**Kick-off: remote-controlled tracked forestry mulcher**

Contractors who clear road banks, firebreaks and overgrown orchards still send people with saws onto ground where they slip and get hit by debris. They need a tracked mulcher that one operator steers by radio from a safe distance. We plan 100 machines a year.

**Work**
- Mulch brush and stems up to 80 mm thick. Reckon with 2,500 N to bend such a stem over.
- Clear at least 950 mm per pass and leave stubs no higher than 50 mm.
- Drive at 2.5 km/h or more. Work on 25-degree slopes in any direction.
- Lift the cutter 250 mm clear of the ground with 100 kg of brush lying on it.
- Run one hour at full power on a fill of petrol, which the crews already carry.

**Size and ground**
- Pass a 1,500 mm gate and fit a 3,000 mm trailer bed with the cutter in any position.
- Stand no higher than 950 mm with the cutter on the ground, to get under branches.
- Weigh no more than 1,200 kg. Average ground pressure no more than 30 kPa.
- Four points for lashing and lifting, for shackle pins of 25 mm.

**Safety**
- Loss of radio, or a stop pressed on the transmitter or the machine, must halt engine and travel and bring the cutter to rest within 10 seconds. This must not depend on a processor.

**Surroundings**
- Rain, mud, dust and flying chips, at up to 35 °C.

**Making it**
We are a plate and welding shop with a small machine room. There will be no press dies or injection moulds, and two fitters with an overhead hoist assemble each machine. Crews must be able to do routine service in the field with hand tools.

**Design reasoning**

**1. What the slope and the stem ask for**

I estimate 960 kg, but size the drives for 1,070 kg (10.5 kN), since weldments tend to grow.

- Climbing 25 degrees takes 10.5 × sin 25° = 4.4 kN, plus about 0.8 kN of rolling resistance: 5.2 kN.
- Bending a stem on that slope adds 2.5 kN: 7.7 kN for short spells.
- The lift carries a head of about 275 kg and 100 kg of brush, 0.8 m from its pivot: 375 × 9.81 × 0.8 = 2,940 N m.

**2. A drum ahead of the tracks**

A horizontal disc that clears the same width would be 1,058 mm across, against a drum head about 590 mm deep over its skids. It would push the length past 3,000 mm. Hinged flails swing back from thick stems, so the drum has fixed teeth.

Two 200 mm tracks have 1,125 mm on the ground: 10.5 kN / (2 × 1.125 × 0.2 m²) = 23 kPa. Tracks of 150 mm would give 31 kPa and miss the limit.

The engine sits behind the middle to balance the head. The traction batteries lie low in front, under a deck with tanks, valves and controls, which keeps the crown at 826 mm.

**3. Electric tracks, hydraulic cutter**

With hydrostatic tracks, cutter and travel would compete for the engine whenever the drum bogs down. Here a generator and four 12 V, 39 Ah batteries feed a 48 V rail, so the batteries drive while the engine recovers. An electric cutter would need 12.3 kW / 48 V = 256 A through a moving cable. A gear motor stalls safely against a relief valve.

The 26 kW petrol twin has 1 kW beyond the pump's 16.8 kW and the generator's 8.2 kW, which air at 35 °C may use up. If it sags, the board turns the generator off; how long the batteries can then climb has to be worked out.

**4. Torque at each axis**

| Axis | Needs | Has |
|---|---|---|
| Each sprocket, radius 10 × 72 / 2π = 114.6 mm | 298 N m climbing; 441 with a stem | 305 N m rated, 600 peak |
| Each parking brake | 254 N m | 16 × 40 = 640 N m |
| Lift | 2,940 N m | two 40 mm pistons at 150 bar on a 114 mm arm: 4,290 N m |
| Drum | flywheel energy, then torque | 49 N m at 2,400 rpm |

The 40:1 reducer is rated at 500 N m, so its maker must agree to short peaks of 600, or the controllers be set lower. The 42CrMo4 drive shaft sees 71 MPa of torsion at its 35 mm end, before the keyseat's notch. With the idler's spring at its stop, the outer taper bearing's seat sees at most 22.5 kN × 60 mm / 6,283 mm³ = 215 MPa of bending. Fatigue at keyseat and press fit is not worked out yet.

**5. Keeping the tracks on**

Backing at peak torque puts 2 × 600 / 0.1146 = 10.5 kN on the idler. Its spring is therefore caged at 54 mm × 198 N/mm = 10.7 kN, 2% above that. Springs stray by more, so each must be measured under load and its nuts set to suit. It gives way to stones and packed mud. It has 60 mm of recoil and 10 mm of take-up.

Five road rollers and one top roller a side run on sealed ball bearings. Each is clamped by an M20 bolt between 8 mm frame plates.

**6. A drum that breaks 80 mm stems**

- The drum is a 190 × 8 mm tube with 24 carbide-tipped teeth on a 330 mm tip circle: 41 m/s.
- Rings of 152 mm radius limit the bite to 13 mm, so 49 N m should be enough between blows. At 147 mm they would pass 53 mm above the ground, 3 mm too high for the stubs beneath them.
- A tooth of 0.57 kg pulls outward with 0.57 × 0.136 × 251² = 4.9 kN. A milled tongue takes this off its M16 screw.
- Two 22210 spherical roller bearings tolerate a welded drum. The right one is fixed, and the left one floats 2 mm each way.
- The motor sits behind the shell and drives through three V-belts. In line with the drum it would stand at least 156 mm outside the side plate, before any coupling. The belt case stands 131 mm.
- Skids of 8 mm wear steel hold the tips 35 mm above the ground.

A push bar bends stems forward before the teeth meet them. It is 40 × 40 × 5 mm tube, and 2,500 N at mid-span, across its corners, gives about 130 MPa in S355.

**7. Cool air and a wired stop**

A bulkhead, sealed against the hood, parts the hot engine bay from petrol tank, batteries and electronics. The engine's blower draws its air through it. Two fans send 70 m³/h to each track motor, whose 390 W of loss warm that air by 17 K.

The receiver's stop relays and the stop button lie in series with the supply of the contactor, valves, ignition relay and fuel valve. Without current the track brakes fall in by spring. The rotor's valve shuts, and the motor pumps against 150 bar: 1.17 kg m² × 251 / 45 N m = 6.5 s to rest.

**8. Making it at 100 a year**

- **Chassis, track frames, lift arms, shell, hood, tanks:** laser-cut and bent S355 and S235, welded. Shapes stay flat or simply folded, with bend radii to suit the brake.
- **Push arms, braces and other thick plates:** plasma-cut, then drilled.
- **Cross beams, lift beam, drum, crossbar:** sawn tube.
- **Rollers, hubs, pins, stubs:** turned. Bearing journals on the drum are ground after welding, and the lift's pivot bosses are bored in line after welding.
- **Idlers, drive housings and rotor bearing housings:** sand-cast ductile iron, machined at their seats, faces and holes.
- **Teeth:** milled 42CrMo4 with brazed tips, hardened to 40 HRC.
- **Bought:** engine, generator, pump, motors, reducers, cylinders, valves, cooler, batteries, controllers, radio, tracks, belts, bearings and seals.

**9. Cables and hoses**

Power cables stay on the cool side of the bulkhead where they can. The stop button has its own cable along the right wall, away from the key switch's. Two rotor hoses leave the right wall above the track and loop forward, with slack for the head right down. The motor's case drain returns through the front sill.

**10. Assembly and service**

1. Weld and coat the structures.
2. Fit track drives, the lower bulkhead equipment and lift frame.
3. Bolt on the track frames and lever on the tracks.
4. Lower in the power pack, built up on its bed, then the batteries, the loaded deck and the upper bulkhead equipment.
5. Build the head, bolt it to the arms, and connect hoses and cables.
6. Hang the hood, fill and test.

Teeth come off with one screw each. The generator's belts change in place once the coupling halves are off. Track tension is set through a side window. Lift pins draw outward through plugged holes, but the track frame on that side must come off first.

**11. Check against the brief**

| Target | Verdict |
|---|---|
| 80 mm stems | bar strength met, 130 MPa against 355; arms and welds to be worked out, cutting to be tested |
| 950 mm cut | met, 1,058 mm over the outer teeth, counting the narrow strips at the rings |
| 50 mm stubs | met on level ground under the teeth, 35 mm; not shown in the strips under the rings, 165 + 35 − 152 = 48 mm as drawn, since the skid bolts' 1.5 mm of play and the welding can use up the rest: the skids must be set to a gauge; how cleanly the strips break is to be tested |
| 2.5 km/h | met, 75 rpm × 720 mm = 3.2 km/h |
| 25-degree slopes | torque to climb straight not shown, 305 N m being 2% above an estimated need: measure the pull, and fit stronger motors if it falls short; tipping sideways met, 530 / tan 25° = 1,137 mm, above the whole hood; turning, grip, engine oil and nose-down balance to be tested, the balance first worked out with 100 kg on the raised head |
| Lift 250 mm with 100 kg | met, about 280 mm under the skids |
| One hour's petrol | about 14 l above the tank's outlet, at about 11 l/h, gives 1.3 h; to be tested |
| 1,500 mm gate | met, 1,337 mm over the belt case's screws |
| 3,000 mm bed | met, 2,666 mm at the longest, head right down |
| 950 mm height | met, 826 mm |
| 1,200 kg | 960 kg estimated, perhaps 1,070; to be weighed |
| 30 kPa average | met, 23 kPa at 1,070 kg |
| Four points, 25 mm pins | four 32 mm holes take the pins; with 10.5 kN on two eyes, each pin presses with 5,250 / (25 × 8) = 26 MPa, but welds and slanting slings are still to be reckoned; the front eyes stand 32 mm from the track, so room for the shackles is to be tested |
| Stop within 10 s | 6.5 s worked out; to be tested |
| Stop without a processor | met for the button on the machine; a radio stop relies on the bought receiver's own monitored relays, to be tested |
| 35 °C, rain, mud, dust, chips | to be tested |
| Shop and field service | no press dies or injection moulds; routine jobs are planned for hand tools, to be tried in the field; assembly by two fitters with a hoist, to be tried on the first machine |

**Weak spots still open**
- The tracks are 1,260 mm over all, wider than the cut, so they run partly on uncleared ground. Whether crews can work so is to be asked of the buyer.
- An 18 mm strip at each limiter ring is broken rather than cut. If that leaves stubs over 50 mm, rings and teeth must be laid out anew.

**Flying chips**

A 90 mm gap stays open behind the drum, so nobody may stand in line with the machine at either end. Holding the chips in is missed. Before release, curtains of overlapping chain must hang across this gap and the open front, far enough out and short enough that neither brush nor backing can swing them into the teeth. On the shell's rear edge, 221 mm from the drum's axis, 90 mm of chain would reach in to 131 mm, inside the teeth's 165 mm. What carries the curtains farther out, and how long the front one may be and still let 80 mm stems in, has to be worked out. They make the head heavier, so lift and balance must be worked out again, and how far chips still fly has to be tested. The model below has no chain curtains.

design.py (build123d, millimetres) builds the pieces and their assembly, and ends with product, the parts list, where each made piece names the folder of its shop programs. Its other words: bodies: what moves as one, the first standing still; joins: how the copies of a body hold; joints: a tree, each at 0 in the pose drawn; stops: copies that meet at the end of a range; loops: pins that close a linkage; couples: gears, screws, belts and cables; followers: pushed along until they touch; springs: their two ends; cables: drawn only; order: each copy with the way it comes from, and how far; show: about six seconds of the product at work; bends: pressed aside as the other moves; yearly: how many are made in a year; spec: the ratings, loads, sizes and flows of such a product; drives: what moves each axis; tools: tool points with their payload. Part 1 of 6:

FILE: design.py
"""Remote-controlled tracked forestry mulcher: a petrol-electric carrier with a hydraulic drum head."""

import math
from contextlib import contextmanager
from functools import cache

from build123d import *


# x forward, y left, z up. Pairs are (x, z); a third number in an outline is the corner's radius.
# A turned profile lists (diameter, z); a third number is the corner's chamfer.

# ---- Tracks
TRACK_Y, TRACK_W, TRACK_PITCH = 530, 200, 72
CARCASS, LUG_H, HORN_H = 18, 16, 22
TRACK_T = CARCASS + LUG_H
SPROCKET_AT, SPROCKET_TEETH, SPROCKET_T = (-460, 295), 10, 20
SPROCKET_R = SPROCKET_TEETH * TRACK_PITCH / math.tau - CARCASS / 2  # where the track's cores lie
ROLLER_D, ROLLER_PITCH, FIRST_ROLLER = 120, 200, -385
ROAD_ROLLERS = [(FIRST_ROLLER + k * ROLLER_PITCH, TRACK_T + ROLLER_D / 2) for k in range(5)]
TOP_ROLLER = (110, 342)  # carries the upper run, behind the frame's tower
IDLER_D = 272
IDLER_AT = (740, TRACK_T + IDLER_D / 2)
TRACK_WHEELS = [(SPROCKET_AT, SPROCKET_R), (TOP_ROLLER, ROLLER_D / 2), (IDLER_AT, IDLER_D / 2), (ROAD_ROLLERS[0], ROLLER_D / 2)]

# ---- Track frames and tensioners
FRAME_GAP, FRAME_T, COVER_T = 100, 8, 5
LEDGE_Z, FRAME_Z, COVER_Z = 182, 226, 240
FRAME_FOOT = [(815, FRAME_Z, 25), (815, 112, 25), (600, 112, 20), (560, 60, 20), (-415, 60, 25), (-440, 140, 20), (-395, LEDGE_Z, 15)]
AXLE_HOLE, FORK_PLAY = 20.5, 0.4  # a wheel slides in between its plates, which its bolt then draws tight
SLIDER_L, SLIDER_H, SLIDER_T = 60, 40, 10
RECOIL, TAKE_UP = 60, 10  # the idler gives against its spring, and is screwed forward as the track wears
SCREW_Z, SPRING_WALL_X, SPRING_WALL_T = 187, 14, 12
SPRING_D, SPRING_WIRE, SPRING_COILS, SPRING_FITTED, SPRING_FREE = 90, 18, 14.5, 395, 449
SEAT_T, YOKE_X, YOKE_H, YOKE_GAP, BRIDGE_T = 8, 525, 70, 82, 20
BLANK_ATS, ROD_L = [(-95, 130), (66, 269)], 570
SPANNER_X, SPANNER_Z = (430, 532), (140, 212)  # a 30 mm spanner swings 40 degrees on each of the tensioner's nuts
HATCH_X, HATCH_Z, HATCH_T = (405, 565), (122, 223), 3
HATCH_SCREWS = [(x, z) for x in (416, 553) for z in (138, 208)]
GUIDE_X, GUIDE_Z, GUIDE_W = (365, 795), 116, 10

# ---- Chassis
BODY_Y, BODY_REAR, BODY_FRONT = 390, -563, 845
BELLY_Z, SILL_Z, SEAM_Z = 120, 498, 500
WALL_T, PAN_T, SILL_W = 5, 4, 40
BAY_Y, FLOOR_Z = BODY_Y - WALL_T, BELLY_Z + PAN_T
NOSE = [(720, BELLY_Z), (815, 175)]
NOSE_POST_W, NOSE_POST_T, NOSE_SCREW_ZS, BRUSH_T = 40, 8, [35, 220], 4  # a post and a brush stand on each side of each lift arm
BULKHEAD_X, BULKHEAD_T, SEAL_GAP = 124, 3, 10  # parts the engine's hot bay from the tanks, batteries and electrics
SILL_SEAL, SQUEEZE = 6, 1  # the hood's front edge lies on rubber
EYE_D, REAR_EYE, FRONT_EYE = 32, (-598, 165), (862, 268)  # for towing, lashing and lifting
BEAM_W, BEAM_H, BEAM_WALL = 80, 40, 5
BEAM_XS, FLANGE_T = (-200, 480), 12
FLANGE_Y = TRACK_Y - FRAME_GAP / 2 - FRAME_T - 2 * FLANGE_T
FLANGE_BOLT_X, FLANGE_LOW, FLANGE_HIGH = 58, 142, 258
RAIL_Z, RAIL_T, RAIL_X, DECK_T = 439, 6, (170, 640), 6
DECK_X, DECK_Y, DECK_Z = (170, 835), 345, RAIL_Z + DECK_T
DECK_BOLTS = [(x, s * 333) for x in (RAIL_X[0] + 20, RAIL_X[1] - 20) for s in (-1, 1)]
GUIDE_TAB_X, TAB_W, TAB_FOOT, TAB_KNEE, TAB_LIP, TAB_FLARE = 160, 84, -40, -8, 25, 20  # from the seam: the hood's rim has 2.9 a side, and is caught from 8.5
ELBOWS = [(690, 398), (748, 388)]  # the rotor hoses leave the right wall here
TAILPIPE, TAILPIPE_X, TAILPIPE_SCREW = (42.4, None, 2, 110), -545, -42
EXHAUST_AT = (-100, 450)  # (y, z) on the rear wall

# ---- Track drives: z runs outward from the chassis wall but for hub and cap
DRIVE_PCD, HUB_PCD, REDUCER_HALF, WORM_Z, PAD_T = 140, 136, 68, 90, 8
HOUSING_SEAT = PAD_T + 14
SPROCKET_Z = TRACK_Y - BODY_Y - SPROCKET_T / 2
HUB_Z, HUB_FLANGE_Z, HUB_END = 113, SPROCKET_Z + SPROCKET_T, 220
TAPER_IN, TAPER_OUT, TAPER_T = 25, 80, 19.75  # the backs of the 30208 cups
PILOT_D, PILOT_Z = 90, 4  # the housing ends in the drive pad, and leaves its lock nut's whole rim to a hook spanner
DRIVE_KEYS = [(12, 8, 63, 40, 152), (10, 8, 70, 35, -72)]  # DIN 6885: width, height, length, shaft, middle
CUP_SEAT = 79.97  # 80 N7
DRIVE_HOUSING = [(CUP_SEAT, PILOT_Z, 0.5), (PILOT_D, PILOT_Z, 0.5), (PILOT_D, PAD_T), (170, PAD_T, 0.5), (170, HOUSING_SEAT, 1), (108, HOUSING_SEAT), (100, HOUSING_SEAT + 4),
                 (100, 112, 1), (CUP_SEAT, 112, 0.5), (CUP_SEAT, TAPER_OUT), (70, TAPER_OUT), (70, TAPER_IN), (CUP_SEAT, TAPER_IN)]
# The outer cone is pressed on; the inner one is a push fit, 40 js5, which the nut can move.
NUT_THREAD = (-5, 7.5)
DRIVE_SHAFT = [(0, -120), (34.98, -120, 1), (34.98, NUT_THREAD[0]), (40, NUT_THREAD[0], 1.2), (40, 76), (40.02, 76.5), (40.02, TAPER_OUT + TAPER_T), (55, TAPER_OUT + TAPER_T, 0.5),
               (55, HUB_Z, 1), (39.95, HUB_Z), (39.95, 188, 1), (0, 188)]
SPROCKET_HUB = [(40, HUB_Z, 1), (89.9, HUB_Z, 1), (89.9, HUB_FLANGE_Z), (158, HUB_FLANGE_Z, 0.5), (158, HUB_FLANGE_Z + 12, 1), (115, HUB_FLANGE_Z + 12),
                (115, HUB_END, 1.5), (90, HUB_END, 1), (90, 190), (40, 190, 1)]
HUB_CAP = [(17, 190), (64, 190, 1), (64, 202), (89.8, 202, 1), (89.8, HUB_END + 0.2), (112, HUB_END + 0.2), (112, HUB_END + 6, 2), (76, HUB_END + 6, 2),
           (76, 210), (17, 210)]  # its boss clamps the hub to the shaft's shoulder

# ---- Rollers and idlers, about their middles
ROLLER_SEAT, IDLER_SEAT = 22, 16  # where the bearings begin; a lip seal stands outside each
ROLLER_END, IDLER_END = (FRAME_GAP - FORK_PLAY) / 2, (YOKE_GAP - FORK_PLAY) / 2
ROLLER = [(51.98, -46, 0.5), (ROLLER_D, -46, 1.5), (ROLLER_D, -34), (70, -34), (70, 34), (ROLLER_D, 34), (ROLLER_D, 46, 1.5), (51.98, 46, 0.5),
          (51.98, ROLLER_SEAT), (45, ROLLER_SEAT), (45, -ROLLER_SEAT), (51.98, -ROLLER_SEAT)]
ROLLER_SLEEVE = [(AXLE_HOLE, -ROLLER_END), (25.01, -ROLLER_END, 0.5), (25.01, -ROLLER_SEAT), (31, -ROLLER_SEAT), (31, ROLLER_SEAT), (25.01, ROLLER_SEAT),
                 (25.01, ROLLER_END, 0.5), (AXLE_HOLE, ROLLER_END)]
IDLER_HALF = [(54, IDLER_SEAT), (61.98, IDLER_SEAT), (61.98, 40, 0.5), (88, 40), (92, 12), (104, 6), (216, 6), (228, 12), (IDLER_D, 12, 1.5)]
IDLER = IDLER_HALF + [(d, -z, *edge) for d, z, *edge in reversed(IDLER_HALF)]
IDLER_SLEEVE = [(AXLE_HOLE, -IDLER_END), (30.01, -IDLER_END, 0.5), (30.01, -IDLER_SEAT), (37, -IDLER_SEAT), (37, IDLER_SEAT), (30.01, IDLER_SEAT),
                (30.01, IDLER_END, 0.5), (AXLE_HOLE, IDLER_END)]
ROLLER_SPACER = [(25.1, ROLLER_SEAT + 15), (32, ROLLER_SEAT + 15, 1), (32, ROLLER_END), (25.1, ROLLER_END)]  # holds the inner ring, and the seal runs on it
IDLER_SPACER = [(30.1, IDLER_SEAT + 16), (40, IDLER_SEAT + 16, 1), (40, IDLER_END), (30.1, IDLER_END)]
SPRING_SEAT = [(21, 0, 0.5), (88, 0, 1), (88, SEAT_T), (53, SEAT_T), (53, 48, 3), (21, 48, 0.5)]

# ---- Engine bay, batteries and deck
BUFFER_H, BED_T = 55, 6  # the engine's foot bolts ride clear of the rear cross beam
BED_Z = FLOOR_Z + BUFFER_H + BED_T
BUFFERS = [(x, s * 195) for x in (-505, 70) for s in (-1, 1)]
PTO_X, PACK_Y, CRANK_H, CRANK_D = -230, -20, 133, 28.575  # off the middle, so that the generator stands 28 clear of the left reducer
ENGINE_FEET = [(x, s * 105) for x in (40, 190) for s in (-1, 1)]  # from the PTO face
GENERATOR_X, GENERATOR_Y, GENERATOR_H = -275, 136, 94
GENERATOR_FEET = [(x, s * 62) for x in (-35, -165) for s in (-1, 1)]
BELT_X, ENGINE_PULLEY, GENERATOR_PULLEY = -252, 132, 95
BELT_SLACK, BELT_STRETCH = 17, 6  # how far generator and rotor motor slide in and out
PUMP_X, BELL_T, REGISTER, REGISTER_PCD = -360, 12, 177.8, 196.85  # SAE J609 flange, which centres the pump on the crankshaft
MUFFLER_AT, MUFFLER_D, MUFFLER_L, SHIELD_GAP, SHIELD_T = (-112, 410), 110, 380, 25, 1  # from the PTO face and the engine's feet
SHIELD_SCREWS = [(u, v) for u in (-25, 25) for v in (-150, 150)]
SAE_PILOT, SAE_BOLTS, SAE_HOLE, SAE_SHAFT, EAR_T = 82.55, 106.4, 11.1, 32, 16  # SAE J744 A two-bolt flange
# A generator belt, 12.8 x 10, is lifted over its pulley, 13 from the bell's bore, and passed between the shafts, 18 apart, with the coupling's halves off.
BELL_D, BELL_BORE, BELL_BOSS, CRANK_L = 178, 164, 20, 80
HUB_D, SLEEVE_D, SLEEVE_X, SLEEVE_SCREWS, SLEEVE_SEAT = 56, 76, (20, 62), (27, 55), 32  # from the pump's face
HUBS = {"Pump hub": (19, 8, SAE_SHAFT, 16), "Engine hub": (CRANK_D, PTO_X - PUMP_X - CRANK_L, 82, 72)}  # shaft, its two ends, its set screw
BATTERY, TRAY_T = (165, 197, 170), 3
BATTERY_X = [BEAM_XS[1] + s * 135 for s in (-1, 1)]  # a pair on each side of the front beam
STARTER, STARTER_AT = (238, 129, 200), (690, 228)
STRAP_T, STRAP_W, STRAP_FOOT = 3, 40, 36
FOAM_T, FOAM_L = 3.3, 100  # 5 mm foam, squeezed by a third, takes up what the batteries' sizes stray
CELL_PLAY = 2 * FOAM_T
TANK_X, TANK_L, TANK_H, TANK_T, TANK_FLOOR_T = 360, 300, 250, 2, 3
OIL_W, OIL_Y, FUEL_W, FUEL_Y = 326, -177, 230, 200  # 21 litres of oil at the upper sight glass, and 16 of petrol
OIL_NECKS, FUEL_NECKS, TANK_VENT, TANK_VENT_HOLE = [(0, 0), (60, -58)], [(0, 0)], (0, -85), 20  # the oil's breather stands in the middle, which stays dry on a bank
OIL_SPIGOT_AT, FUEL_SPIGOT_AT = (-98, 38), (0, 28)  # (y, z) on the tank's rear wall
FILLER_NECK = [(42, -4), (50, -4, 0.5), (50, 0), (60, 0), (60, 6, 1), (49, 6), (49, 10), (52, 10), (52, 26, 1.2), (42, 26, 0.5)]  # thread M52 x 1.5
OIL_SPIGOT = [(28, -4), (36, -4, 0.5), (36, 0), (46, 0), (46, 6, 1), (32, 6), (32, 40, 1), (28, 40)]  # for 32 mm hose: 1.4 m/s at 50 l/min
FUEL_SPIGOT = [(12, -4), (18, -4, 0.5), (18, 0), (24, 0), (24, 12, 1), (12, 12)]  # tapped M12 for the fuel valve
TANK_BOSS = [(20, -3), (30, -3, 0.5), (30, 0), (36, 0), (36, 12, 1), (20, 12)]  # tapped M20 x 1.5
SIGHT_ATS, LEAK_AT = [(-35, 200), (-85, 220)], (-103, 45)  # (y, z) on the oil tank's front wall: the lowest and the highest level, and the rotor motor's case drain
OIL_DRAIN_AT, OIL_PLUG_AT = (-122, 17), (215, -160)  # a hose leads from the tank's floor to a plug in the belly
BAFFLE_H, BAFFLE_GAP = 230, 70  # the oil goes 480 round it, from the return tube to the spigot
SEALING_RING = (20.2, 24, 1.5)
DRIP_TRAY, DRIP_T, DRIP_AT, DRIP_TUBE = (77, 60, 13), 1.5, (-52, -15), (8, None, 1, 20)  # under both joints of the fuel valve, from the tank's rear wall
VALVE_AT, COOLER_AT, BOX_AT, BOARD_FUSE_AT = (728, -215), (765, -5), (625, -5), (585, 140)
WINDOW_AT, WINDOW, LEAD_ATS, LEAD_HOLE = (505, 36), (56, 76, 10), [(553, 265), (553, 195)], 16  # where cables pass the deck
AIR_WAYS = [((335, 35), (250, 66)), ((590, -230), (70, 160))]  # let the cooling air down through the deck
VALVE_FEET = [(u, v) for u in (-75, 75) for v in (-30, 30)]
COOLER_FEET = [(u, v) for u in (-35, 35) for v in (-128, 128)]
BOX_FEET, CONTACTOR_FEET, FUSE_FEET, BOARD_FUSE_FEET = [(0, -112), (0, 112)], [(-42, 0), (42, 0)], [(-55, 0), (55, 0)], [(-28, 0), (28, 0)]
BOARD, BOARD_T, BOARD_Z = (96, 184), 1.6, 12
BOARD_HOLES = [(u, v) for u in (-43, 43) for v in (-87, 0, 87)]
CONNECTOR_X, PLUG_YS = 42.3, [76, 62, 48, 34, -12, -34, -52, -70, 20]  # each one's first pin
TERMINAL_YS = [first - 13 * k for first in (79, -8.9) for k in range(6)]
LID_SCREWS = [(u, v) for u in (-58, 58) for v in (-93, 93)]

# ---- Bulkhead, as (y, z)
BLOWER_AT, BLOWER_HOLE = (PACK_Y, BED_Z + CRANK_H), 186  # all the engine's cooling air comes through here, and leaves by the rear slots
LOOM_ATS, LOOM_WINDOW = [(s * 288, 405) for s in (-1, 1)], (76, 76, 10)
SUCTION_AT, AIR_AT = (OIL_Y + OIL_SPIGOT_AT[0], DECK_Z + TANK_FLOOR_T + OIL_SPIGOT_AT[1]), (PACK_Y, BED_Z + 417)
PETROL_AT, ROTOR_LINE_AT, LIFT_LINE_AT = (FUEL_Y, DECK_Z + TANK_FLOOR_T + FUEL_SPIGOT_AT[1]), (-262, 203), (-305, 176)
GROMMETS = {42: (50, [SUCTION_AT, AIR_AT]), 26: (34, [ROTOR_LINE_AT]), 14: (22, [PETROL_AT, LIFT_LINE_AT])}  # by hose: the hole, and where
CONTROLLER_ATS, CONTROLLER_HOLES = [(s * 228, 290) for s in (-1, 1)], [(u, v) for u in (-75, 75) for v in (-45, 45)]
MAIN_FUSE_AT, GENERATOR_FUSE_AT, DRIVE_FUSE_ATS = (-150, 520), (-100, 520), [(-205, 783), (-55, 783)]
CONTACTOR_AT, PRECHARGE_AT, RECEIVER_AT = (-130, 732), (-235, 732), (215, 755)
RECEIVER, RECEIVER_FEET = (110, 80, 40), [(-64, 0), (64, 0)]
DRAIN_AT, DRIP_DRAIN_AT, DRAIN_HOLE = (150, 338), (143, 128), 18  # (x, y): spilt petrol and the tank's breath leave through the belly
BILGE_HOLE, BILGE_HOLES = 16, [(x, s * y) for x in (175, 420, 540, 700) for y in (235, 310, 369) for s in (-1, 1)]  # in each pocket between beam, cheeks and walls
LEAK_LINE_AT = (OIL_Y + LEAK_AT[0], 465)  # the case drain passes the front sill

# ---- Cool air for the drives, from the front bay
# A fan blows 70 m3/h through each track motor's cowl, which its 390 W warm by 17 K; the generator's own fan draws through a third duct.
DUCT_D, DUCT_SPIGOT, AIR_ELBOW_D, AIR_CUFF = 64, (60, None, 2, 26), 66, 20
FAN, FAN_T, FAN_HOLES, FAN_Y, FAN_Z = 80, 25, [(u * 35.75, v * 35.75) for u in (-1, 1) for v in (-1, 1)], 290, 674
FAN_ATS, GENERATOR_AIR_AT, GENERATOR_INLET, AIR_BEND = [(s * FAN_Y, FAN_Z) for s in (-1, 1)], (300, 185), (-40, 108), 56
COWL_X, COWL_HALF, COWL_T, COWL_FOOT, COWL_INLET_X, COWL_SCREW_XS = (-336, -51), 66, 1.5, 30, -275, (-280, -90)

# ---- Hood, by its inner surface
HOOD_T, HOOD_R, FACET = 2, 3, 42
HOOD_Y, HOOD_REAR, HOOD_FRONT = BODY_Y - HOOD_T, BODY_REAR + HOOD_T, BODY_FRONT - HOOD_T
SHOULDER = [(HOOD_REAR, 767), (291, 767), (HOOD_FRONT, 712)]
CROWN = [(HOOD_REAR, 800), (-300, 824), (260, 824), (HOOD_FRONT, 738)]
SLOPE = math.degrees(math.atan2(CROWN[2][1] - CROWN[3][1], CROWN[3][0] - CROWN[2][0]))
VENT, VENT_AT, INTAKE, INTAKE_AT, GRILLE_T = (330, 104), (275, 272), (345, 300), 300, 1.5  # measured down the slope
INTAKE_DEPTH = 22
VENT_SCREWS = [(u, v) for u in (-155, 155) for v in (-38, 38)]
INTAKE_SCREWS = [(u, v) for u in (-150, 150) for v in (-170, 170)]
HINGE_AT, HINGE_Y, LEAF_T, HINGE_PAD_T = (BODY_REAR - 8, 499), 280, 4, 8
HINGE_HOLES = [(-20, 28), (20, 28)]
LATCH_X, LATCH_Z, LATCH_REACH, LATCH_HOLES, CATCH_HOLES = 600, 507.5, 45, [-13, -44], [(-11, -5.5), (-11, 5.5)]
CATCH_Z = LATCH_Z - LATCH_REACH - 0.35  # the bail bears on its keeper, and draws the hood into its seal
HOOD_RAIL, HOOD_RAIL_Z = (35, 77, 3), 580  # flange, web and thickness of the angles inside the hood's rim
HAND_HOLE, HAND_HOLE_ATS = (120, 36, 16), [(-250, 560), (250, 560)]  # (y, z) on the hood's front
STOP_AT, KEY_AT, AERIAL_AT = (-265, 720), (265, 640), (60, 200)  # (y, z) on the hood's back; the aerial is measured up its rear slope
BUFFER_X, BUFFER_Y, HOOD_BUFFER, BUFFER_SQUEEZE, BRACKET_T = -113, 363, (25, 30), 2, 3
BUFFER_BOLTS, BUFFER_Z = [(BUFFER_X + s * 21, 517) for s in (-1, 1)], SILL_Z + HOOD_BUFFER[1] - BUFFER_SQUEEZE
# Shut, the struts stand 216 from the hinge and bear the hood's 260 N m; it rises with one hand, and stays open
STRUT_FOOT, STRUT_HEAD, STRUT_OPEN, STRUT_STROKE, STRUT_Y = (-87, 470), (-511, 714), 685, 300, 335
STRUT_PLATE_T, STRUT_PLATE_H, STRUT_RAIL_L = 6, 80, 440
STRUT_BOLTS = [(STRUT_Y, STRUT_HEAD[1] + v) for v in (-26, 26)]  # (y, z) on the hood's back
STRUT_POST = [(0, 0), (20, 0, 1), (20, 44.7, 0.5), (8, 44.7), (8, 55.3), (6, 55.3), (6, 56.1), (8, 56.1), (8, 58, 0.5), (0, 58)]

# ---- Lift, drawn level about its pivot
PIVOT_AT, LIFT, LIFT_LOW = (610, 290), 25, -8.8
REACH, DROP = 792, 90  # from the pivot to the rotor
ARM_Y, ARM_T, CHEEK_T, CHEEK_GAP = 310, 12, 8, 70
LEVER_AT, ANCHOR_AT, CROSS_AT = (-45, -111), (291, 246), (400, -45)
LIFT_BEAM = (70, 70, 5, 2 * ARM_Y - ARM_T)
RAM_CLOSED, RAM_STROKE, FORK_W = 264, 70, 44
EYE_BUSH = (20, 23, 20)  # ISO 3547, PTFE-lined: it runs dry, and bears the cylinder's 22.6 kN at 57 MPa of its 140
LEVER_BOSS = [(22.98, -10, 0.5), (36, -10, 0.5), (36, 10, 0.5), (22.98, 10, 0.5)]
PIVOT_BOSS = [(35.96, -30, 0.5), (60, -30, 1), (60, 30, 1), (35.96, 30, 0.5)]
CHEEK_SPAN = CHEEK_GAP + 2 * CHEEK_T
# Every pin is drawn outward by its M8 thread, through a plugged hole in the wall; the rod pin with the skids on the ground.
PINS = {"pivot": (PIVOT_AT, 29.95, 10), "anchor": (ANCHOR_AT, 19.97, 6)}  # where, its diameter, and the floor of its keeper's slot
PIN_OUT, PULLER, PULLER_DEPTH = 14, 8, 14
KEEPER, KEEPER_T, KEEPER_SLOT = (60, 26), 5, 6  # as DIN 15058: it holds its pin both ways, and against turning
KEEPER_ATS = [(x, z - floor - 0.2 - KEEPER[1] / 2) for (x, z), _, floor in PINS.values()]
KEEPER_HOLES = [(-18, 0), (18, 0)]
FLAG_D, FLAG_T, FLAG_SCREW, PIN_NECK = 48, 4, 17, (19.4, 2)  # the rod pin's head is screwed to the fork
ROD_PIN_PROFILE = [(0, FLAG_T), (FLAG_D, FLAG_T, 0.5), (FLAG_D, 0), (19.97, 0), (19.97, -FORK_W - 2, 1), (0, -FORK_W - 2)]
ROD_ACCESS, CHEEK_ACCESS, ACCESS_HOLE = (PIVOT_AT[0] + LEVER_AT[0], PIVOT_AT[1] + LEVER_AT[1]), 56, 70
ACCESS_ATS = [ROD_ACCESS, *[(x, z - 10) for x, z in (PIVOT_AT, ANCHOR_AT)]]

# ---- Head, drawn level about the rotor's axis
HEAD_Y, SIDE_T, SHELL_T, SHELL_R = 550, 10, 6, 186
SOLE = [(-336, -11), (-195, -192), (132, -192), (241, -52), (227, 76)]
SOLE_R, SKID_T, SKID_W = 25, 8, 48
RIB_T, RIB_H, RIBS = 6, 58, [(0, 150), (1, 176)]  # which run of the sole, and how far along it
SIDE_TOP = [(71, 235, 10), (-22, 278, 20), (-84, 248, 40), (-218, 235, 10), (-272, 141, 30)]
SHELL_FLAT = SHELL_R * math.tan(math.radians(22.5))
SHELL = [(112, SHELL_R), (-SHELL_FLAT, SHELL_R), (-SHELL_R, SHELL_FLAT), (-SHELL_R, -110)]
TOP_BEAM = [(12, SHELL_R + SHELL_T), (68, 232), (108, SHELL_R + SHELL_T)]
SKID_BOLTS, CHEEK_BOLTS, BRACE_BOLT, ARM_BOLT = [(-247, -52), (-166, -156)], [(122, -142), (208, -35)], (202, 58), (-2, 248)
RIGHT_BLANK, LEFT_BLANK = (-273, 104), (136, -17)  # screws that shut a tapped hole in each side plate
HITCH_BOLTS, HITCH_T, SHIM_T = [(-245, 40), (-245, -60)], 10, 1
LUG_TOE_X, LUG_TOE_H = -55, 8  # a hitch lug ends on the shell's roof
LINER_T, LINER_W, LINER_ROW, BLADE_T, LINER_BOLTS = 4, 90, -20, 10, [-375, -125, 125, 375]
COMB_NOTCHES, COMB_PITCH = 24, 44
MOTOR_AT, ROTOR_MOTOR_L, PULLEY_D, PULLEY_Z = (-213, 147), 102, 132, 81
HOSE_HOLES, HOSE_HOLE = [(-183, 155), (-218, 120)], 40
CASE_POSTS = [(95, 0), (-111, 77)]
CASE_T, CASE_H, CASE_WHEELS = 2, 129, [(MOTOR_AT, 84), ((0, 0), 112)]
CASE_POST = (14, None, 2, CASE_H)
FLANGE_W, FLANGE_H, FLANGE_BOLTS, SLOT_W = 150, 16, 115, 61
PUSH_T, PUSH_W, PUSH_ANGLE, PUSH_HOLES = 15, 56, 26.5, [338, 402, 466]  # along the push arm from its pivot
BAR_AT, BAR_W, BAR_TURN, BRACE_W, GUSSET_T = (533, -12), 40, 15, 50, 5
CROSSBAR = (BAR_W, BAR_W, 5, 2 * HEAD_Y)

# ---- Rotor; the stubs' z runs outward from the side plate's outer face
DRUM_D, DRUM_WALL, DRUM_HALF, DISC_T = 190, 8, 531, 12
DRUM_L, DRUM_BORE = 2 * DRUM_HALF, DRUM_D - 2 * DRUM_WALL
DISC_D, DISC_YS = DRUM_BORE - 2, (370, 474)  # each stub is carried by two discs, with room for what the tube's bore strays
LAND_D, LAND_R = DRUM_BORE - 0.3, 20  # a disc's three rounded lands are dressed to the bore in the jig
WEIGHT_R, WEIGHT_ARC, WEIGHT_T, WEIGHT_Y = (34, DRUM_BORE / 2), 90, 30, 494
TOOTH_W, LANE, END_LANE, FIRST_ROW, HOLDER_W = 50, 36, 504, 35, 30
RING_T, RING_LAND, RING_R, RINGS, RING_PITCH, RING_SPLIT = 10, 106, 152, 6, 176, 2
RING_ZS = [(k - (RINGS - 1) / 2) * RING_PITCH for k in range(RINGS)]
# Four lanes lie midway between two rings, so that 14 stay between a holder and a ring for the fillets of both.
LANES = [-END_LANE, *[(k // 4 - RINGS / 2) * RING_PITCH + (k % 4 - 1.5) * LANE for k in range(3, 4 * RINGS + 1)], END_LANE]
# Each lane's row. Opposite rows have their middles at the same place, so that the drum runs without a couple.
TOOTH_ROWS = [1, 3, 2, 0, 1, 2, 3, 0, 1, 3, 2, 0, 3, 1, 3, 0, 1, 2, 3, 0, 1, 2, 0, 2]
TOOTH_BOLT_R, HOLDER_BACK, HOLDER_TOP = 131, -41, 153
SPOT_D, BOLT_SEAT = 28, -38  # the spot face under the tooth's bolt
TONGUE_R, TONGUE_H, TONGUE_PLAY = (111, 120), 3, 0.05  # a tongue across the seat takes the tooth's 5 kN of centrifugal pull off its bolt
TOOTH = [(-6, 104), (22, 104), (22, 144), (14, 144), (14, 158), (-6, 154)]  # forward, outward
TOOTH_TIP = [(14, 144), (23.5, 144), (32, 161), (31.5, 162), (14, 158)]  # carbide; tip circle 330
BEARING_Z, BEARING_W, NIPPLE_Z, FLOAT = 12, 23, 24, 2  # 22210; the left one floats by 2 each way
SEAL_LAND, BEARING_SEAT, PULLEY_SEAT = JOURNALS = 58, 50.02, 44.98  # the bearing wants a shoulder of 57
RELIEF_W, RELIEF = 2, 0.4  # the grinding wheel's run-out at each shoulder: its width, and what it takes off the diameter
STUB_BODY = [(0, -200), (60, -200, 1.5), (60, -28), (SEAL_LAND, -28)]
RIGHT_STUB = STUB_BODY + [(SEAL_LAND, BEARING_Z, 0.5), (BEARING_SEAT, BEARING_Z), (BEARING_SEAT, 31.5), (50, 32.5), (50, 50, 1.2), (0, 50)]
LEFT_STUB = STUB_BODY + [(SEAL_LAND, BEARING_Z + FLOAT, 0.5), (BEARING_SEAT, BEARING_Z + FLOAT), (BEARING_SEAT, 36.5, 0.5), (PULLEY_SEAT, 36.5), (PULLEY_SEAT, 105, 1), (0, 105)]
ROTOR_KEY = (14, 9, 45, 45, PULLEY_Z)
BEARING_HUB = [(72, 0, 0.5), (124, 0), (124, FLANGE_H), (116, FLANGE_H + 2), (116, 50, 2), (95, 50), (95, 39.15), (96, 39.15), (96, 35), (90, 35), (90, BEARING_Z),
               (72, BEARING_Z)]  # thread M95 x 1.5
BEARING_CAP = [(78, 35, 0.5), (89.5, 35, 0.5), (89.5, 38), (95, 38, 1.2), (95, 78, 1.5), (0, 78), (0, 72), (78, 72)]
SEAL_CAP = [(75, 39, 0.5), (95, 39, 1.2), (95, 46.85), (92.8, 46.85), (92.8, 50), (116, 50, 0.5), (116, 54, 0.5), (75, 54, 0.5)]
HOOK_HOLE, HOOK_DEPTH, HOOK_Z, PIN_HOLE, PIN_PCD = 8, 4, 64, 6, 105  # for a DIN 1810 B hook spanner and a face spanner
LOCK_ANGLE, LOCK_Z = 200, 43.5  # the set screw that locks a cap's thread
PULLEY_SPACER = [(45.05, 37, 0.5), (60, 37, 0.5), (60, 56, 1), (45.05, 56, 0.5)]

# ---- Fasteners: pitch, across flats, hexagon head, nut, lock nut over all
# Class 8.8, and 12.9 in the teeth; what has no lock nut or wedge washer is set with thread-locker.
METRIC = {3: (0.5, 5.5, 2, 2.4, 4), 4: (0.7, 7, 2.8, 3.2, 5), 5: (0.8, 8, 3.5, 4.7, 6.2), 6: (1, 10, 4, 5.2, 7), 8: (1.25, 13, 5.3, 6.8, 9.2),
          10: (1.5, 16, 6.4, 8.4, 11.4), 12: (1.75, 18, 7.5, 10.8, 14.4), 14: (2, 21, 8.8, 12.8, 17), 16: (2, 24, 10, 14.8, 19.6), 20: (2.5, 30, 12.5, 18, 24)}
CLEAR = {3: 3.4, 4: 4.5, 5: 5.5, 6: 6.6, 8: 9, 10: 11, 12: 13.5, 14: 15.5, 16: 17, 20: 21}
WASHERS = {10: (10.5, 20, 2), 12: (13, 24, 2.5), 20: (21, 37, 3)}
WEDGE_WASHERS = {12: (13, 19.5, 2), 16: (17, 25.4, 3.4)}
UP_FROM = (Align.CENTER, Align.CENTER, Align.MIN)


# ================================================================ Sketching and placing

def radial(r, angle, at=(0, 0)):
    return (at[0] + r * math.cos(math.radians(angle)), at[1] + r * math.sin(math.radians(angle)))


def bearing_of(a, b):
    return math.degrees(math.atan2(b[1] - a[1], b[0] - a[0]))


def swung(point, angle, at=(0, 0)):
    """A point given about `at`, turned by the angle."""
    return radial(math.hypot(*point), bearing_of((0, 0), point) + angle, at)


def shifted(points, at):
    return [(at[0] + u, at[1] + v) for u, v in points]


def circle_of(pcd, count, start=0):
    return [radial(pcd / 2, start + 360 * k / count) for k in range(count)]


def outline(points):
    """A face inside the points; a third number rounds that corner."""
    corners = []
    for k, (x, y, *radius) in enumerate(points):
        here = Vector(x, y)
        back, on = ((Vector(*points[j][:2]) - here).normalized() for j in (k - 1, (k + 1) % len(points)))
        if radius and radius[0]:
            half = math.radians(back.get_angle(on)) / 2
            leg, bulge = radius[0] / math.tan(half), radius[0] / math.sin(half) - radius[0]
            corners.append((here + back * leg, here + (back + on).normalized() * bulge, here + on * leg))
        else:
            corners.append((here,))
    edges = []
    for corner, following in zip(corners, corners[1:] + corners[:1]):
        if len(corner) == 3:
            edges.append(Edge.make_three_point_arc(*corner))
        edges.append(Edge.make_line(corner[-1], following[0]))
    face = Face(Wire(edges))
    return face if face.normal_at().Z > 0 else -face


def strip(points, t, r):
    """The section of a bent sheet: the points run along one face, the metal lies to their left, r is the inside radius."""
    ways = [bearing_of(a, b) for a, b in zip(points, points[1:])]
    near, far = [], []
    for point, before, after in zip(points, ways[:1] + ways, ways + ways[-1:]):
        turn = (after - before + 180) % 360 - 180
        inside, outside = (r, r + t) if turn else (0, 0)
        near.append((*point, outside if turn > 0 else inside))
        far.append((*radial(t / math.cos(math.radians(turn / 2)), before + turn / 2 + 90, point), inside if turn > 0 else outside))
    return outline(near + far[::-1])


def holes(d, points):
    """Round holes in the open sketch."""
    with Locations(*points):
        Circle(d / 2, mode=Mode.SUBTRACT)


def chamfered(profile):
    """A turned profile as plain (radius, z) corners."""
    points = []
    for k, (d, z, *edge) in enumerate(profile):
        here = Vector(d / 2, z)
        for j in (k - 1, (k + 1) % len(profile)) if edge else (k,):
            corner = here + (Vector(profile[j][0] / 2, profile[j][1]) - here).normalized() * edge[0] if edge else here
            points.append((corner.X, corner.Y))
    return points


def turned(profile):
    with BuildPart() as piece:
        with BuildSketch(Plane.XZ):
            add(outline(chamfered(profile)))
        revolve(axis=Axis.Z)
    return piece.part


def along(at, way, x=None):
    """The place whose z points that way."""
    way = Vector(way).normalized()
    return Plane(at, x_dir=x or ((1, 0, 0) if abs(way.X) < 0.5 else (0, 1, 0)), z_dir=way).location


def upright(x=0, y=0, z=0):
    """The place of a plate that is drawn in (x, z): it fills from y toward -y."""
    return along((x, y, z), (0, -1, 0))


def rod(d, a, b, mode=Mode.ADD):
    """A cylinder from a to b, in the open part."""
    with Locations(along(a, Vector(b) - Vector(a))):
        Cylinder(d / 2, (Vector(b) - Vector(a)).length, align=UP_FROM, mode=mode)


def bore(d, a, b):
    rod(d, a, b, Mode.SUBTRACT)


def block(xs, ys, zs, mode=Mode.ADD):
    """A box between the given faces, in the open part."""
    with Locations(tuple(sum(pair) / 2 for pair in (xs, ys, zs))):
        Box(*(abs(b - a) for a, b in (xs, ys, zs)), mode=mode)


def wrap(wheels, off=0):
    """The way of a belt clockwise round its wheels: for each, the centre, radius and the angles at which it comes and leaves."""
    leaves = [bearing_of(a, b) + math.degrees(math.acos((ra - rb) / math.dist(a, b))) for (a, ra), (b, rb) in zip(wheels, wheels[1:] + wheels[:1])]
    return [(at, r + off, leaves[k] + (leaves[k - 1] - leaves[k]) % 360, leaves[k]) for k, (at, r) in enumerate(wheels)]


def wrapped(wheels, off=0):
    """The face inside a belt."""
    arcs = [[radial(r, angle, at) for angle in (come, (come + leave) / 2, leave)] for at, r, come, leave in wrap(wheels, off)]
    edges = [edge for arc, following in zip(arcs, arcs[1:] + arcs[:1]) for edge in (Edge.make_three_point_arc(*arc), Edge.make_line(arc[-1], following[0]))]
    face = Face(Wire(edges))
    return face if face.normal_at().Z > 0 else -face


def track_runs():
    """The track's pitch line as (length, wheel, straight?) stretches."""
    way = wrap(TRACK_WHEELS, CARCASS / 2)
    return [run for (at, r, come, leave), (to, r_to, *_) in zip(way, way[1:] + way[:1])
            for run in ((r * math.radians(come - leave), (at, r, come), False), (math.dist(radial(r, leave, at), radial(r_to, leave, to)), (at, r, leave), True))]


TRACK_LENGTH = sum(run[0] for run in track_runs())
TRACK_LINKS = round(TRACK_LENGTH / TRACK_PITCH)


def on_track(s, across=0):
    """The plane on the pitch line s along the track: x the way it runs, y outward."""
    s %= TRACK_LENGTH
    for length, (at, r, angle), straight in track_runs():
        if s <= length:
            angle -= 0 if straight else math.degrees(s / r)
            point = radial(s if straight else 0, angle - 90, radial(r, angle, at))
            return Plane((*point, across), x_dir=(*radial(1, angle - 90), 0), z_dir=(0, 0, 1))
        s -= length


def meet(*planes):
    """The point that three planes share."""
    a, b, c = (plane.z_dir for plane in planes)
    sums = [plane.z_dir.dot(plane.origin) for plane in planes]
    return (b.cross(c) * sums[0] + c.cross(a) * sums[1] + a.cross(b) * sums[2]) / a.dot(b.cross(c))


def clipped(points, at, way):
    """What is left of a polygon on the side of `at` that `way` points to."""
    kept = []
    for a, b in zip(points, points[1:] + points[:1]):
        da, db = (a - at).dot(way), (b - at).dot(way)
        kept += [a] if da > -1e-7 else []
        kept += [a + (b - a) * (da / (da - db))] if da * db < -1e-12 else []
    return kept


def folded(panels, folds, t, r):
    """A sheet folded from flat panels, each (outward normal, corners of its inner face); folds: (panel, panel, a point of their edge)."""
    corners, bends = [list(points) for _, points in panels], []
    for i, j, at in folds:
        ni, nj = panels[i][0], panels[j][0]
        edge, half = ni.cross(nj).normalized(), math.radians(ni.get_angle(nj)) / 2
        centre = at - (ni + nj).normalized() * (r / math.cos(half))
        corners[i], corners[j] = clipped(corners[i], centre, ni.cross(edge)), clipped(corners[j], centre, edge.cross(nj))
        spans = [[(p - centre).dot(edge) for p in corners[k] if abs((p - centre).dot(panels[k][0].cross(edge))) < 1e-5] for k in (i, j)]
        start, end = max(map(min, spans)), min(map(max, spans))
        lip = [centre + edge * s + ni * h for s, h in ((start, r), (end, r), (end, r + t), (start, r + t))]
        bends.append(Solid.revolve(Face(Wire.make_polygon(lip)), math.degrees(2 * half), Axis(centre, edge)))
    flats = [Solid.extrude(Face(Wire.make_polygon(points)), normal * t) for (normal, _), points in zip(panels, corners)]
    return flats[0].fuse(*bends, *flats[1:], tol=1e-4).clean()


def tube(w, h, wall, length):
    """A length of box section, or of round tube if h is None, along z about its middle."""
    with BuildPart() as piece:
        with BuildSketch():
            if h is None:
                Circle(w / 2)
                Circle(w / 2 - wall, mode=Mode.SUBTRACT)
            else:
                RectangleRounded(w, h, 1.5 * wall)
                RectangleRounded(w - 2 * wall, h - 2 * wall, 0.5 * wall, mode=Mode.SUBTRACT)
        extrude(amount=length / 2, both=True)
    return piece.part


def angle_bar(flange, web, t, length):
    """A bent angle along x about its middle: the web hangs from the origin, the flange points to +y."""
    with BuildPart() as piece:
        with BuildSketch(Plane.YZ):
            add(strip([(flange, 0), (0, 0), (0, -web)], t, t))
        extrude(amount=length / 2, both=True)
    return piece.part


def belt_slot(d, at, way):
    """A slot in the open sketch for what slides that way to tighten its belt."""
    with Locations(radial((BELT_STRETCH - BELT_SLACK) / 2, way, at)):
        SlotCenterToCenter(BELT_SLACK + BELT_STRETCH, d, rotation=way, mode=Mode.SUBTRACT)


def keyseat(width, height, length, shaft, middle):
    """A DIN 6885 keyseat on the +x side of the open shaft."""
    with BuildSketch(Plane.YZ.offset(key_floor(height, shaft))) as seat:
        with Locations((0, middle)):
            SlotOverall(length, width, rotation=90)
    extrude(seat.sketch, amount=height, mode=Mode.SUBTRACT)


def key_floor(height, shaft):
    return shaft / 2 - height / 2 - 1


def key_top(height, shaft):
    return key_floor(height, shaft) + height + 0.3


# ================================================================ Chassis

COWL_Z, BOSS_HOLE, DUCT_HOLE = SPROCKET_AT[1] + WORM_Z, TANK_BOSS[1][0] + 0.4, DUCT_SPIGOT[0] + 0.4
COWL_SCREWS = [(x, COWL_Z - COWL_HALF - COWL_FOOT + 10) for x in COWL_SCREW_XS]


def chassis_wall(hoses):
    """The right wall's shape, its sill bent inward."""
    with BuildPart() as wall:
        with BuildSketch(Plane.YZ.offset(BODY_REAR)):
            add(strip([(SILL_W, SILL_Z), (0, SILL_Z), (0, BELLY_Z)], WALL_T, 2 * WALL_T))
        extrude(amount=BODY_FRONT - BODY_REAR)
        with BuildSketch(Plane.XZ):
            add(outline([*NOSE, (BODY_FRONT, 230), (BODY_FRONT + 10, 230), (BODY_FRONT + 10, BELLY_Z)]))
            with Locations(*[(x, BELLY_Z) for x in BEAM_XS]):
                Rectangle(BEAM_W + 0.3, 2 * (PAN_T + BEAM_H + 0.15))
            for d, points in [(PILOT_D + 0.4, [SPROCKET_AT]), (CLEAR[12], shifted(circle_of(DRIVE_PCD, 4, 45), SPROCKET_AT)),
                              (4, [(LATCH_X + v, CATCH_Z - u) for u, v in CATCH_HOLES]), (ACCESS_HOLE, ACCESS_ATS), (CLEAR[6], COWL_SCREWS), (27, ELBOWS if hoses else [])]:
                if points:
                    with Locations(*points):
                        Circle(d / 2)
        extrude(amount=-WALL_T, mode=Mode.SUBTRACT)
    return wall.part


@cache
def make_right_wall():
    return chassis_wall(hoses=True)


@cache
def make_left_wall():
    return mirror(chassis_wall(hoses=False), Plane.XZ)


@cache
def make_drive_pad():
    """Stiffens the wall against the overhung sprocket, and ends in the rear eye"""
    low, (x, z) = BELLY_Z + 6, REAR_EYE
    with BuildPart() as pad:
        with BuildSketch():
            add(outline([(x - 38, low, 30), (-300, low, 8), (-300, 420, 40), (BODY_REAR + 6, 420, 8), (BODY_REAR + 6, z + 70, 30), (x - 38, z + 30, 30)]))
            holes(EYE_D, [REAR_EYE])
            holes(PILOT_D + 0.4, [SPROCKET_AT])
            holes(CLEAR[12], shifted(circle_of(DRIVE_PCD, 4, 45), SPROCKET_AT))
        extrude(amount=PAD_T)
    return pad.part


@cache
def make_tow_eye():
    """Lapped on the wall, about its hole"""
    with BuildPart() as eye:
        with BuildSketch():
            add(outline([(-100, -34, 6), (36, -34, 33), (36, 34, 33), (-100, 34, 6)]))
            holes(EYE_D, [(0, 0)])
        extrude(amount=PAD_T)
    return eye.part


def sill_notches(*xs):
    """Room for the walls' sills, in the open cross piece."""
    for s in (-1, 1):
        block(xs, (s * (BODY_Y - SILL_W - 0.5), s * BODY_Y), (SILL_Z - 3 * WALL_T, SEAM_Z), Mode.SUBTRACT)


def strap_feet(at, span):
    return [(at[0], at[1] + s * (span / 2 + STRAP_FOOT - 12)) for s in (-1, 1)]


BATTERY_SPAN, STARTER_SPAN = 2 * BATTERY[1] + CELL_PLAY, STARTER[1] + CELL_PLAY
BATTERY_TOP, STARTER_TOP = TRAY_T + BATTERY[2] + FOAM_T, TRAY_T + STARTER[2] + FOAM_T
GENERATOR_BOLTS = shifted(GENERATOR_FEET, (GENERATOR_X, GENERATOR_Y))
STRAP_BOLTS = [foot for x in BATTERY_X for foot in strap_feet((x, 0), BATTERY_SPAN)]


@cache
def make_pan():
    """Rear wall, belly and nose in one sheet"""
    with BuildPart() as pan:
        with BuildSketch(Plane.XZ):
            add(strip([(BODY_REAR, SILL_Z), (BODY_REAR, BELLY_Z), *NOSE], PAN_T, 2 * PAN_T))
        extrude(amount=BAY_Y, both=True)
        with BuildSketch(Plane.XY.offset(BELLY_Z)):
            with Locations(*BUFFERS):
                Circle(CLEAR[10] / 2)
            with Locations(*STRAP_BOLTS):
                Circle(CLEAR[8] / 2)
            with Locations(DRAIN_AT, DRIP_DRAIN_AT):
                Circle(DRAIN_HOLE / 2)
            with Locations(*BILGE_HOLES):
                Circle(BILGE_HOLE / 2)
            with Locations(OIL_PLUG_AT):
                Circle(BOSS_HOLE / 2)
            with Locations((-60, PACK_Y)):
                Circle(30)  # under the engine's oil drain
            with Locations(*GENERATOR_BOLTS):
                Circle(20)  # for the socket that sets the generator's belt
        extrude(amount=PAN_T, mode=Mode.SUBTRACT)
        with BuildSketch(Plane.YZ.offset(BODY_REAR)):
            with Locations(EXHAUST_AT):
                Circle(30)
            with Locations(*[(s * HINGE_Y + u, HINGE_AT[1] - v) for s in (-1, 1) for u, v in HINGE_HOLES]):
                Circle(CLEAR[6] / 2)
            with Locations((0, 280)), GridLocations(150, 23, 3, 12):
                SlotOverall(130, 10)  # the hot air leaves here
        extrude(amount=PAN_T, mode=Mode.SUBTRACT)
        sill_notches(BODY_REAR, BODY_REAR + PAN_T)
    return pan.part


@cache
def make_front_sill():
    """Ties the walls together, and carries the deck's front and the hood"""
    with BuildPart() as sill:
        with BuildSketch(Plane.XZ):
            add(strip([(BODY_FRONT - 36, RAIL_Z - PAN_T), (BODY_FRONT, RAIL_Z - PAN_T), (BODY_FRONT, SEAM_Z - SILL_SEAL)], PAN_T, PAN_T))
        extrude(amount=BAY_Y, both=True)
        sill_notches(BODY_FRONT - PAN_T, BODY_FRONT)
        bore(GROMMETS[14][0], (BODY_FRONT - PAN_T, *LEAK_LINE_AT), (BODY_FRONT, *LEAK_LINE_AT))
    return sill.part


NOSE_SLOPE = bearing_of(*NOSE)
NOSE_TIP = radial(PAN_T, NOSE_SLOPE + 90, NOSE[1])
NOSE_H = RAIL_Z - PAN_T - NOSE_TIP[1]
NOSE_POST_YS = [ARM_Y + s * (CHEEK_GAP + NOSE_POST_W) / 2 for s in (-1, 1)]
NOSE_W = 2 * NOSE_POST_YS[0] + NOSE_POST_W
NOSE_SCREWS = [(s * NOSE_POST_YS[0], z) for s in (-1, 1) for z in NOSE_SCREW_ZS]

@cache
def make_nose_post():
    """From the pan's nose up to the front sill"""
    with BuildPart() as post:
        with BuildSketch(Plane.YZ):
            add(outline([(-NOSE_POST_T * math.tan(math.radians(NOSE_SLOPE)), 0), (NOSE_H, 0), (NOSE_H, NOSE_POST_T), (0, NOSE_POST_T)]))
        extrude(amount=NOSE_POST_W / 2, both=True)
        for z in NOSE_SCREW_ZS:
            bore(8, (0, z, 0), (0, z, NOSE_POST_T))
    return post.part


@cache
def make_nose_cover():
    """Keeps the chips off the batteries, which are changed through here"""
    with BuildPart() as plate:
        with BuildSketch():
            with Locations((0, NOSE_H / 2)):
                RectangleRounded(NOSE_W, NOSE_H - 4, 6)
            holes(CLEAR[8], NOSE_SCREWS)
        extrude(amount=PAN_T)
    return plate.part


def hood_section(inset, low):
    """The hood's inside at the bulkhead as (y, z), down to the given height."""
    knee, rise = SHOULDER[0][1], CROWN[1][1] - SHOULDER[0][1]
    side, top = HOOD_Y - inset, knee + rise - inset
    half = [(side, low), (side, knee - inset * math.tan(math.radians(FACET / 2)), 20 - inset),
            (HOOD_Y - rise * math.tan(math.radians(FACET)) - inset * math.tan(math.radians(45 - FACET / 2)), top, 20 - inset)]
    return half + [(-y, *rest) for y, *rest in half[::-1]]


# Piece, where, its turn, its screw holes and their size
LOW_UNITS = [*[("Motor controller", at, 0, CONTROLLER_HOLES, 5) for at in CONTROLLER_ATS], ("Main fuse", MAIN_FUSE_AT, 90, FUSE_FEET, 6),
             ("Branch fuse", GENERATOR_FUSE_AT, 90, FUSE_FEET, 6)]
HIGH_UNITS = [("Contactor", CONTACTOR_AT, 0, CONTACTOR_FEET, 6), ("Precharge relay", PRECHARGE_AT, 0, BOARD_FUSE_FEET, 6),
              *[("Branch fuse", at, 0, FUSE_FEET, 6) for at in DRIVE_FUSE_ATS], ("Radio receiver", RECEIVER_AT, 0, RECEIVER_FEET, 6)]


@cache
def make_bulkhead():
    """Welded to pan and walls, and sealed against the hood"""
    notch, under = BODY_Y - SILL_W - 0.5, SILL_Z - 3 * WALL_T
    half = [(BAY_Y, FLOOR_Z), (BAY_Y, under), (notch, under), (notch, SEAM_Z + 2)]
    with BuildPart() as bulkhead:
        with BuildSketch():
            add(outline(half + hood_section(SEAL_GAP, SEAM_Z + 2) + [(-y, z) for y, z in half[::-1]]))
            holes(BLOWER_HOLE, [BLOWER_AT])
            holes(DUCT_HOLE, [*FAN_ATS, GENERATOR_AIR_AT])
            holes(CLEAR[4], [hole for at in FAN_ATS for hole in shifted(FAN_HOLES, at)])
            with Locations(*LOOM_ATS):
                RectangleRounded(*LOOM_WINDOW, mode=Mode.SUBTRACT)
            for d, points in GROMMETS.values():
                holes(d, points)
            for _, at, turn, feet, screw in LOW_UNITS + HIGH_UNITS:
                holes(CLEAR[screw], [swung(foot, turn, at) for foot in feet])
        extrude(amount=BULKHEAD_T)
    return bulkhead.part


@cache
def make_deck_rail():
    """Its back lies on the wall"""
    with BuildPart() as rail:
        add(angle_bar(68, 40, RAIL_T, RAIL_X[1] - RAIL_X[0]))
        reach = (DECK_BOLTS[-1][0] - DECK_BOLTS[0][0]) / 2
        for x in (-reach, reach):
            bore(6, (x, BAY_Y - DECK_BOLTS[1][1], 0), (x, BAY_Y - DECK_BOLTS[1][1], -RAIL_T))
    return rail.part


CHEEK_YS = [ARM_Y - CHEEK_GAP / 2 - CHEEK_T / 2, ARM_Y + CHEEK_GAP / 2 + CHEEK_T / 2]


@cache
def make_cross_beam():
    return tube(BEAM_W, BEAM_H, BEAM_WALL, 2 * FLANGE_Y)


def flange_bolts(z, x=0):
    return [(x - FLANGE_BOLT_X, z), (x + FLANGE_BOLT_X, z)]


@cache
def make_frame_flange():
    """One on each beam, and one upside down on the track frame: each takes the other's two bolts"""
    with BuildPart() as flange:
        with BuildSketch():
            with Locations((0, (FLANGE_LOW + FLANGE_HIGH) / 2)):
                RectangleRounded(156, 160, 10)
            holes(CLEAR[12], flange_bolts(FLANGE_LOW))
            holes(12, flange_bolts(FLANGE_HIGH))
            holes(20, [(0, FLOOR_Z + BEAM_H / 2)])  # vents the beam
        extrude(amount=FLANGE_T)
    return flange.part


@cache
def make_lift_cheek():
    """Carries the lift's pivot and the cylinder's foot. It straddles the front beam and runs up the nose to its post; all four are welded in on a mandrel"""
    post, slope = NOSE_TIP[0] - NOSE_POST_T, math.radians(NOSE_SLOPE)
    fold = NOSE[0][0] - PAN_T * math.tan(slope / 2)
    with BuildPart() as cheek:
        with BuildSketch():
            add(outline([(250, FLOOR_Z), (fold, FLOOR_Z, 2 * PAN_T), (post, FLOOR_Z + (post - fold) * math.tan(slope)), (post, 255), (650, 335, 35), (570, 335, 35),
                         (400, 280, 60), (250, 280, 30)]))
            with Locations((BEAM_XS[1], FLOOR_Z)):
                Rectangle(BEAM_W + 0.3, 2 * BEAM_H, mode=Mode.SUBTRACT)
            holes(30.3, [PIVOT_AT])
            holes(20.3, [ANCHOR_AT])
            holes(CHEEK_ACCESS, [ROD_ACCESS])
            holes(8, [hole for at in KEEPER_ATS for hole in shifted(KEEPER_HOLES, at)])
        extrude(amount=CHEEK_T)
    return cheek.part


@cache
def make_guide_tab():
    """Its flared lip leads the closing hood into line with the wall."""
    knee = (0, TAB_KNEE)
    with BuildPart() as tab:
        with BuildSketch(Plane.YZ):
            add(strip([radial(TAB_LIP, 90 - TAB_FLARE, knee), knee, (0, TAB_FOOT)], PAN_T, PAN_T))
        extrude(amount=TAB_W / 2, both=True)
        corners = tab.edges().filter_by(lambda edge: math.isclose(edge.length, PAN_T)).sort_by(Axis.Z)
        fillet(corners[:2] + corners[-2:], 5)
    return tab.part


@cache
def make_hinge_pad():
    """Inside the rear wall, tapped for a hinge"""
    with BuildPart() as pad:
        with BuildSketch():
            RectangleRounded(70, 30, 4)
            holes(6, [(u, 0) for u, _ in HINGE_HOLES])
        extrude(amount=HINGE_PAD_T)
    return pad.part


def tray(length, width):
    half = (length + CELL_PLAY) / 2 + TRAY_T
    with BuildPart() as piece:
        with BuildSketch(Plane.XZ):
            add(strip([(-half, 45), (-half, 0), (half, 0), (half, 45)], TRAY_T, TRAY_T))
        extrude(amount=width / 2, both=True)
    return piece.part


@cache
def make_battery_tray():
    return tray(BATTERY[0], 2 * BATTERY[1] - 24)


@cache
def make_starter_tray():
    return tray(STARTER[0], STARTER[1] - 24)


def strap(span, height):
    half, foot = span / 2, span / 2 + STRAP_FOOT
    with BuildPart() as piece:
        with BuildSketch(Plane.YZ):
            add(strip([(-foot, 0), (-half, 0), (-half, height), (half, height), (half, 0), (foot, 0)], STRAP_T, STRAP_T))
        extrude(amount=STRAP_W / 2, both=True)
        for x, y in strap_feet((0, 0), span):
            bore(CLEAR[8], (x, y, 0), (x, y, STRAP_T))
    return piece.part


@cache
def make_battery_strap():
    return strap(BATTERY_SPAN, BATTERY_TOP)


@cache
def make_starter_strap():
    return strap(STARTER_SPAN, STARTER_TOP)


@cache
def make_strut_post():
    return turned(STRUT_POST)


# ================================================================ Track frames

def frame_plate(top):
    """The outline, axle holes and idler slot of both plates of a track frame, which is welded up on its roller sleeves."""
    with BuildSketch() as plate:
        add(outline(FRAME_FOOT + top))
        holes(AXLE_HOLE, ROAD_ROLLERS + [TOP_ROLLER])
        with Locations((IDLER_AT[0] + (TAKE_UP - RECOIL) / 2, IDLER_AT[1])):
            Rectangle(SLIDER_L + RECOIL + TAKE_UP, SLIDER_H + 1, mode=Mode.SUBTRACT)
    return plate.sketch


def spanned(us, vs, r):
    return outline([(us[0], vs[0], r), (us[1], vs[0], r), (us[1], vs[1], r), (us[0], vs[1], r)])


@cache
def make_outer_plate():
    with BuildPart() as plate:
        with BuildSketch():
            add(frame_plate([(5, LEDGE_Z, 25), (55, 374, 20), (195, 374, 20), (240, 250, 40), (282, FRAME_Z, 40)]))
            add(spanned(SPANNER_X, SPANNER_Z, 6), mode=Mode.SUBTRACT)
            holes(6, HATCH_SCREWS)
            holes(CLEAR[12], BLANK_ATS)
        extrude(amount=FRAME_T)
    return plate.part


@cache
def make_tensioner_cover():
    with BuildPart() as cover:
        with BuildSketch():
            add(spanned(HATCH_X, HATCH_Z, 4))
            add(outline([(434, 132, 4), (500, 142, 4), (490, 173, 6), (438, 154, 6)]), mode=Mode.SUBTRACT)  # lets the mud out
            holes(CLEAR[6], HATCH_SCREWS)
        extrude(amount=HATCH_T)
    return cover.part


@cache
def make_guide_ledge():
    """Fends stones off the idler's guide plate, which slides over it."""
    with BuildPart() as ledge:
        with BuildSketch():
            add(outline([(GUIDE_X[0], 0), (GUIDE_X[1], 0), (GUIDE_X[1] - GUIDE_W, GUIDE_W), (GUIDE_X[0] + GUIDE_W, GUIDE_W)]))
        extrude(amount=COVER_T)
    return ledge.part


@cache
def make_inner_plate():
    with BuildPart() as plate:
        with BuildSketch():
            add(frame_plate([(-402, 250, 20), (-325, 374, 25), (195, 374, 20), (250, 280, 30), (565, 280, 20), (610, FRAME_Z, 20)]))
            holes(80, [(-230, 316)])
            for x in BEAM_XS:
                holes(CLEAR[12], flange_bolts(FLANGE_LOW, x) + flange_bolts(FLANGE_HIGH, x))
        extrude(amount=FRAME_T)
    return plate.part


REAR_COVER_X, FRONT_COVER_X = (-385, -90), (SPRING_WALL_X + SPRING_WALL_T, 750)
RIM_SLOT_X, RIM_SLOT_W = 545, 40  # room in the front cover for the idler's rim, to the end of its recoil


@cache
def make_rear_cover():
    with BuildPart() as cover:
        with BuildSketch():
            Rectangle(REAR_COVER_X[1] - REAR_COVER_X[0], FRAME_GAP, align=(Align.MIN, Align.CENTER))
        extrude(amount=COVER_T)
    return cover.part


@cache
def make_front_cover():
    """A channel, lapped inside both plates. It roofs the spring, and its forked end stiffens the plates beside the idler."""
    (start, end), half = FRONT_COVER_X, FRAME_GAP / 2
    with BuildPart() as cover:
        with BuildSketch(Plane.YZ.offset(start)):
            add(strip([(half, SPANNER_Z[1]), (half, COVER_Z), (-half, COVER_Z), (-half, SPANNER_Z[1])], COVER_T, 1.5 * COVER_T))
        extrude(amount=end - start)
        with BuildSketch(Plane.XY.offset(COVER_Z)), Locations((end, 0)):
            SlotOverall(2 * (end - RIM_SLOT_X), RIM_SLOT_W)
        extrude(amount=-COVER_T, mode=Mode.SUBTRACT)
    return cover.part


@cache
def make_spring_wall():
    with BuildPart() as wall:
        with BuildSketch():
            half = [(FRAME_GAP / 2, COVER_Z - SCREW_Z), (FRAME_GAP / 2, -15), (20, -42)]  # its lower corners clear the middle roller
            add(outline(half + [(-u, v) for u, v in half[::-1]]))
            holes(22, [(0, 0)])
        extrude(amount=SPRING_WALL_T)
    return wall.part
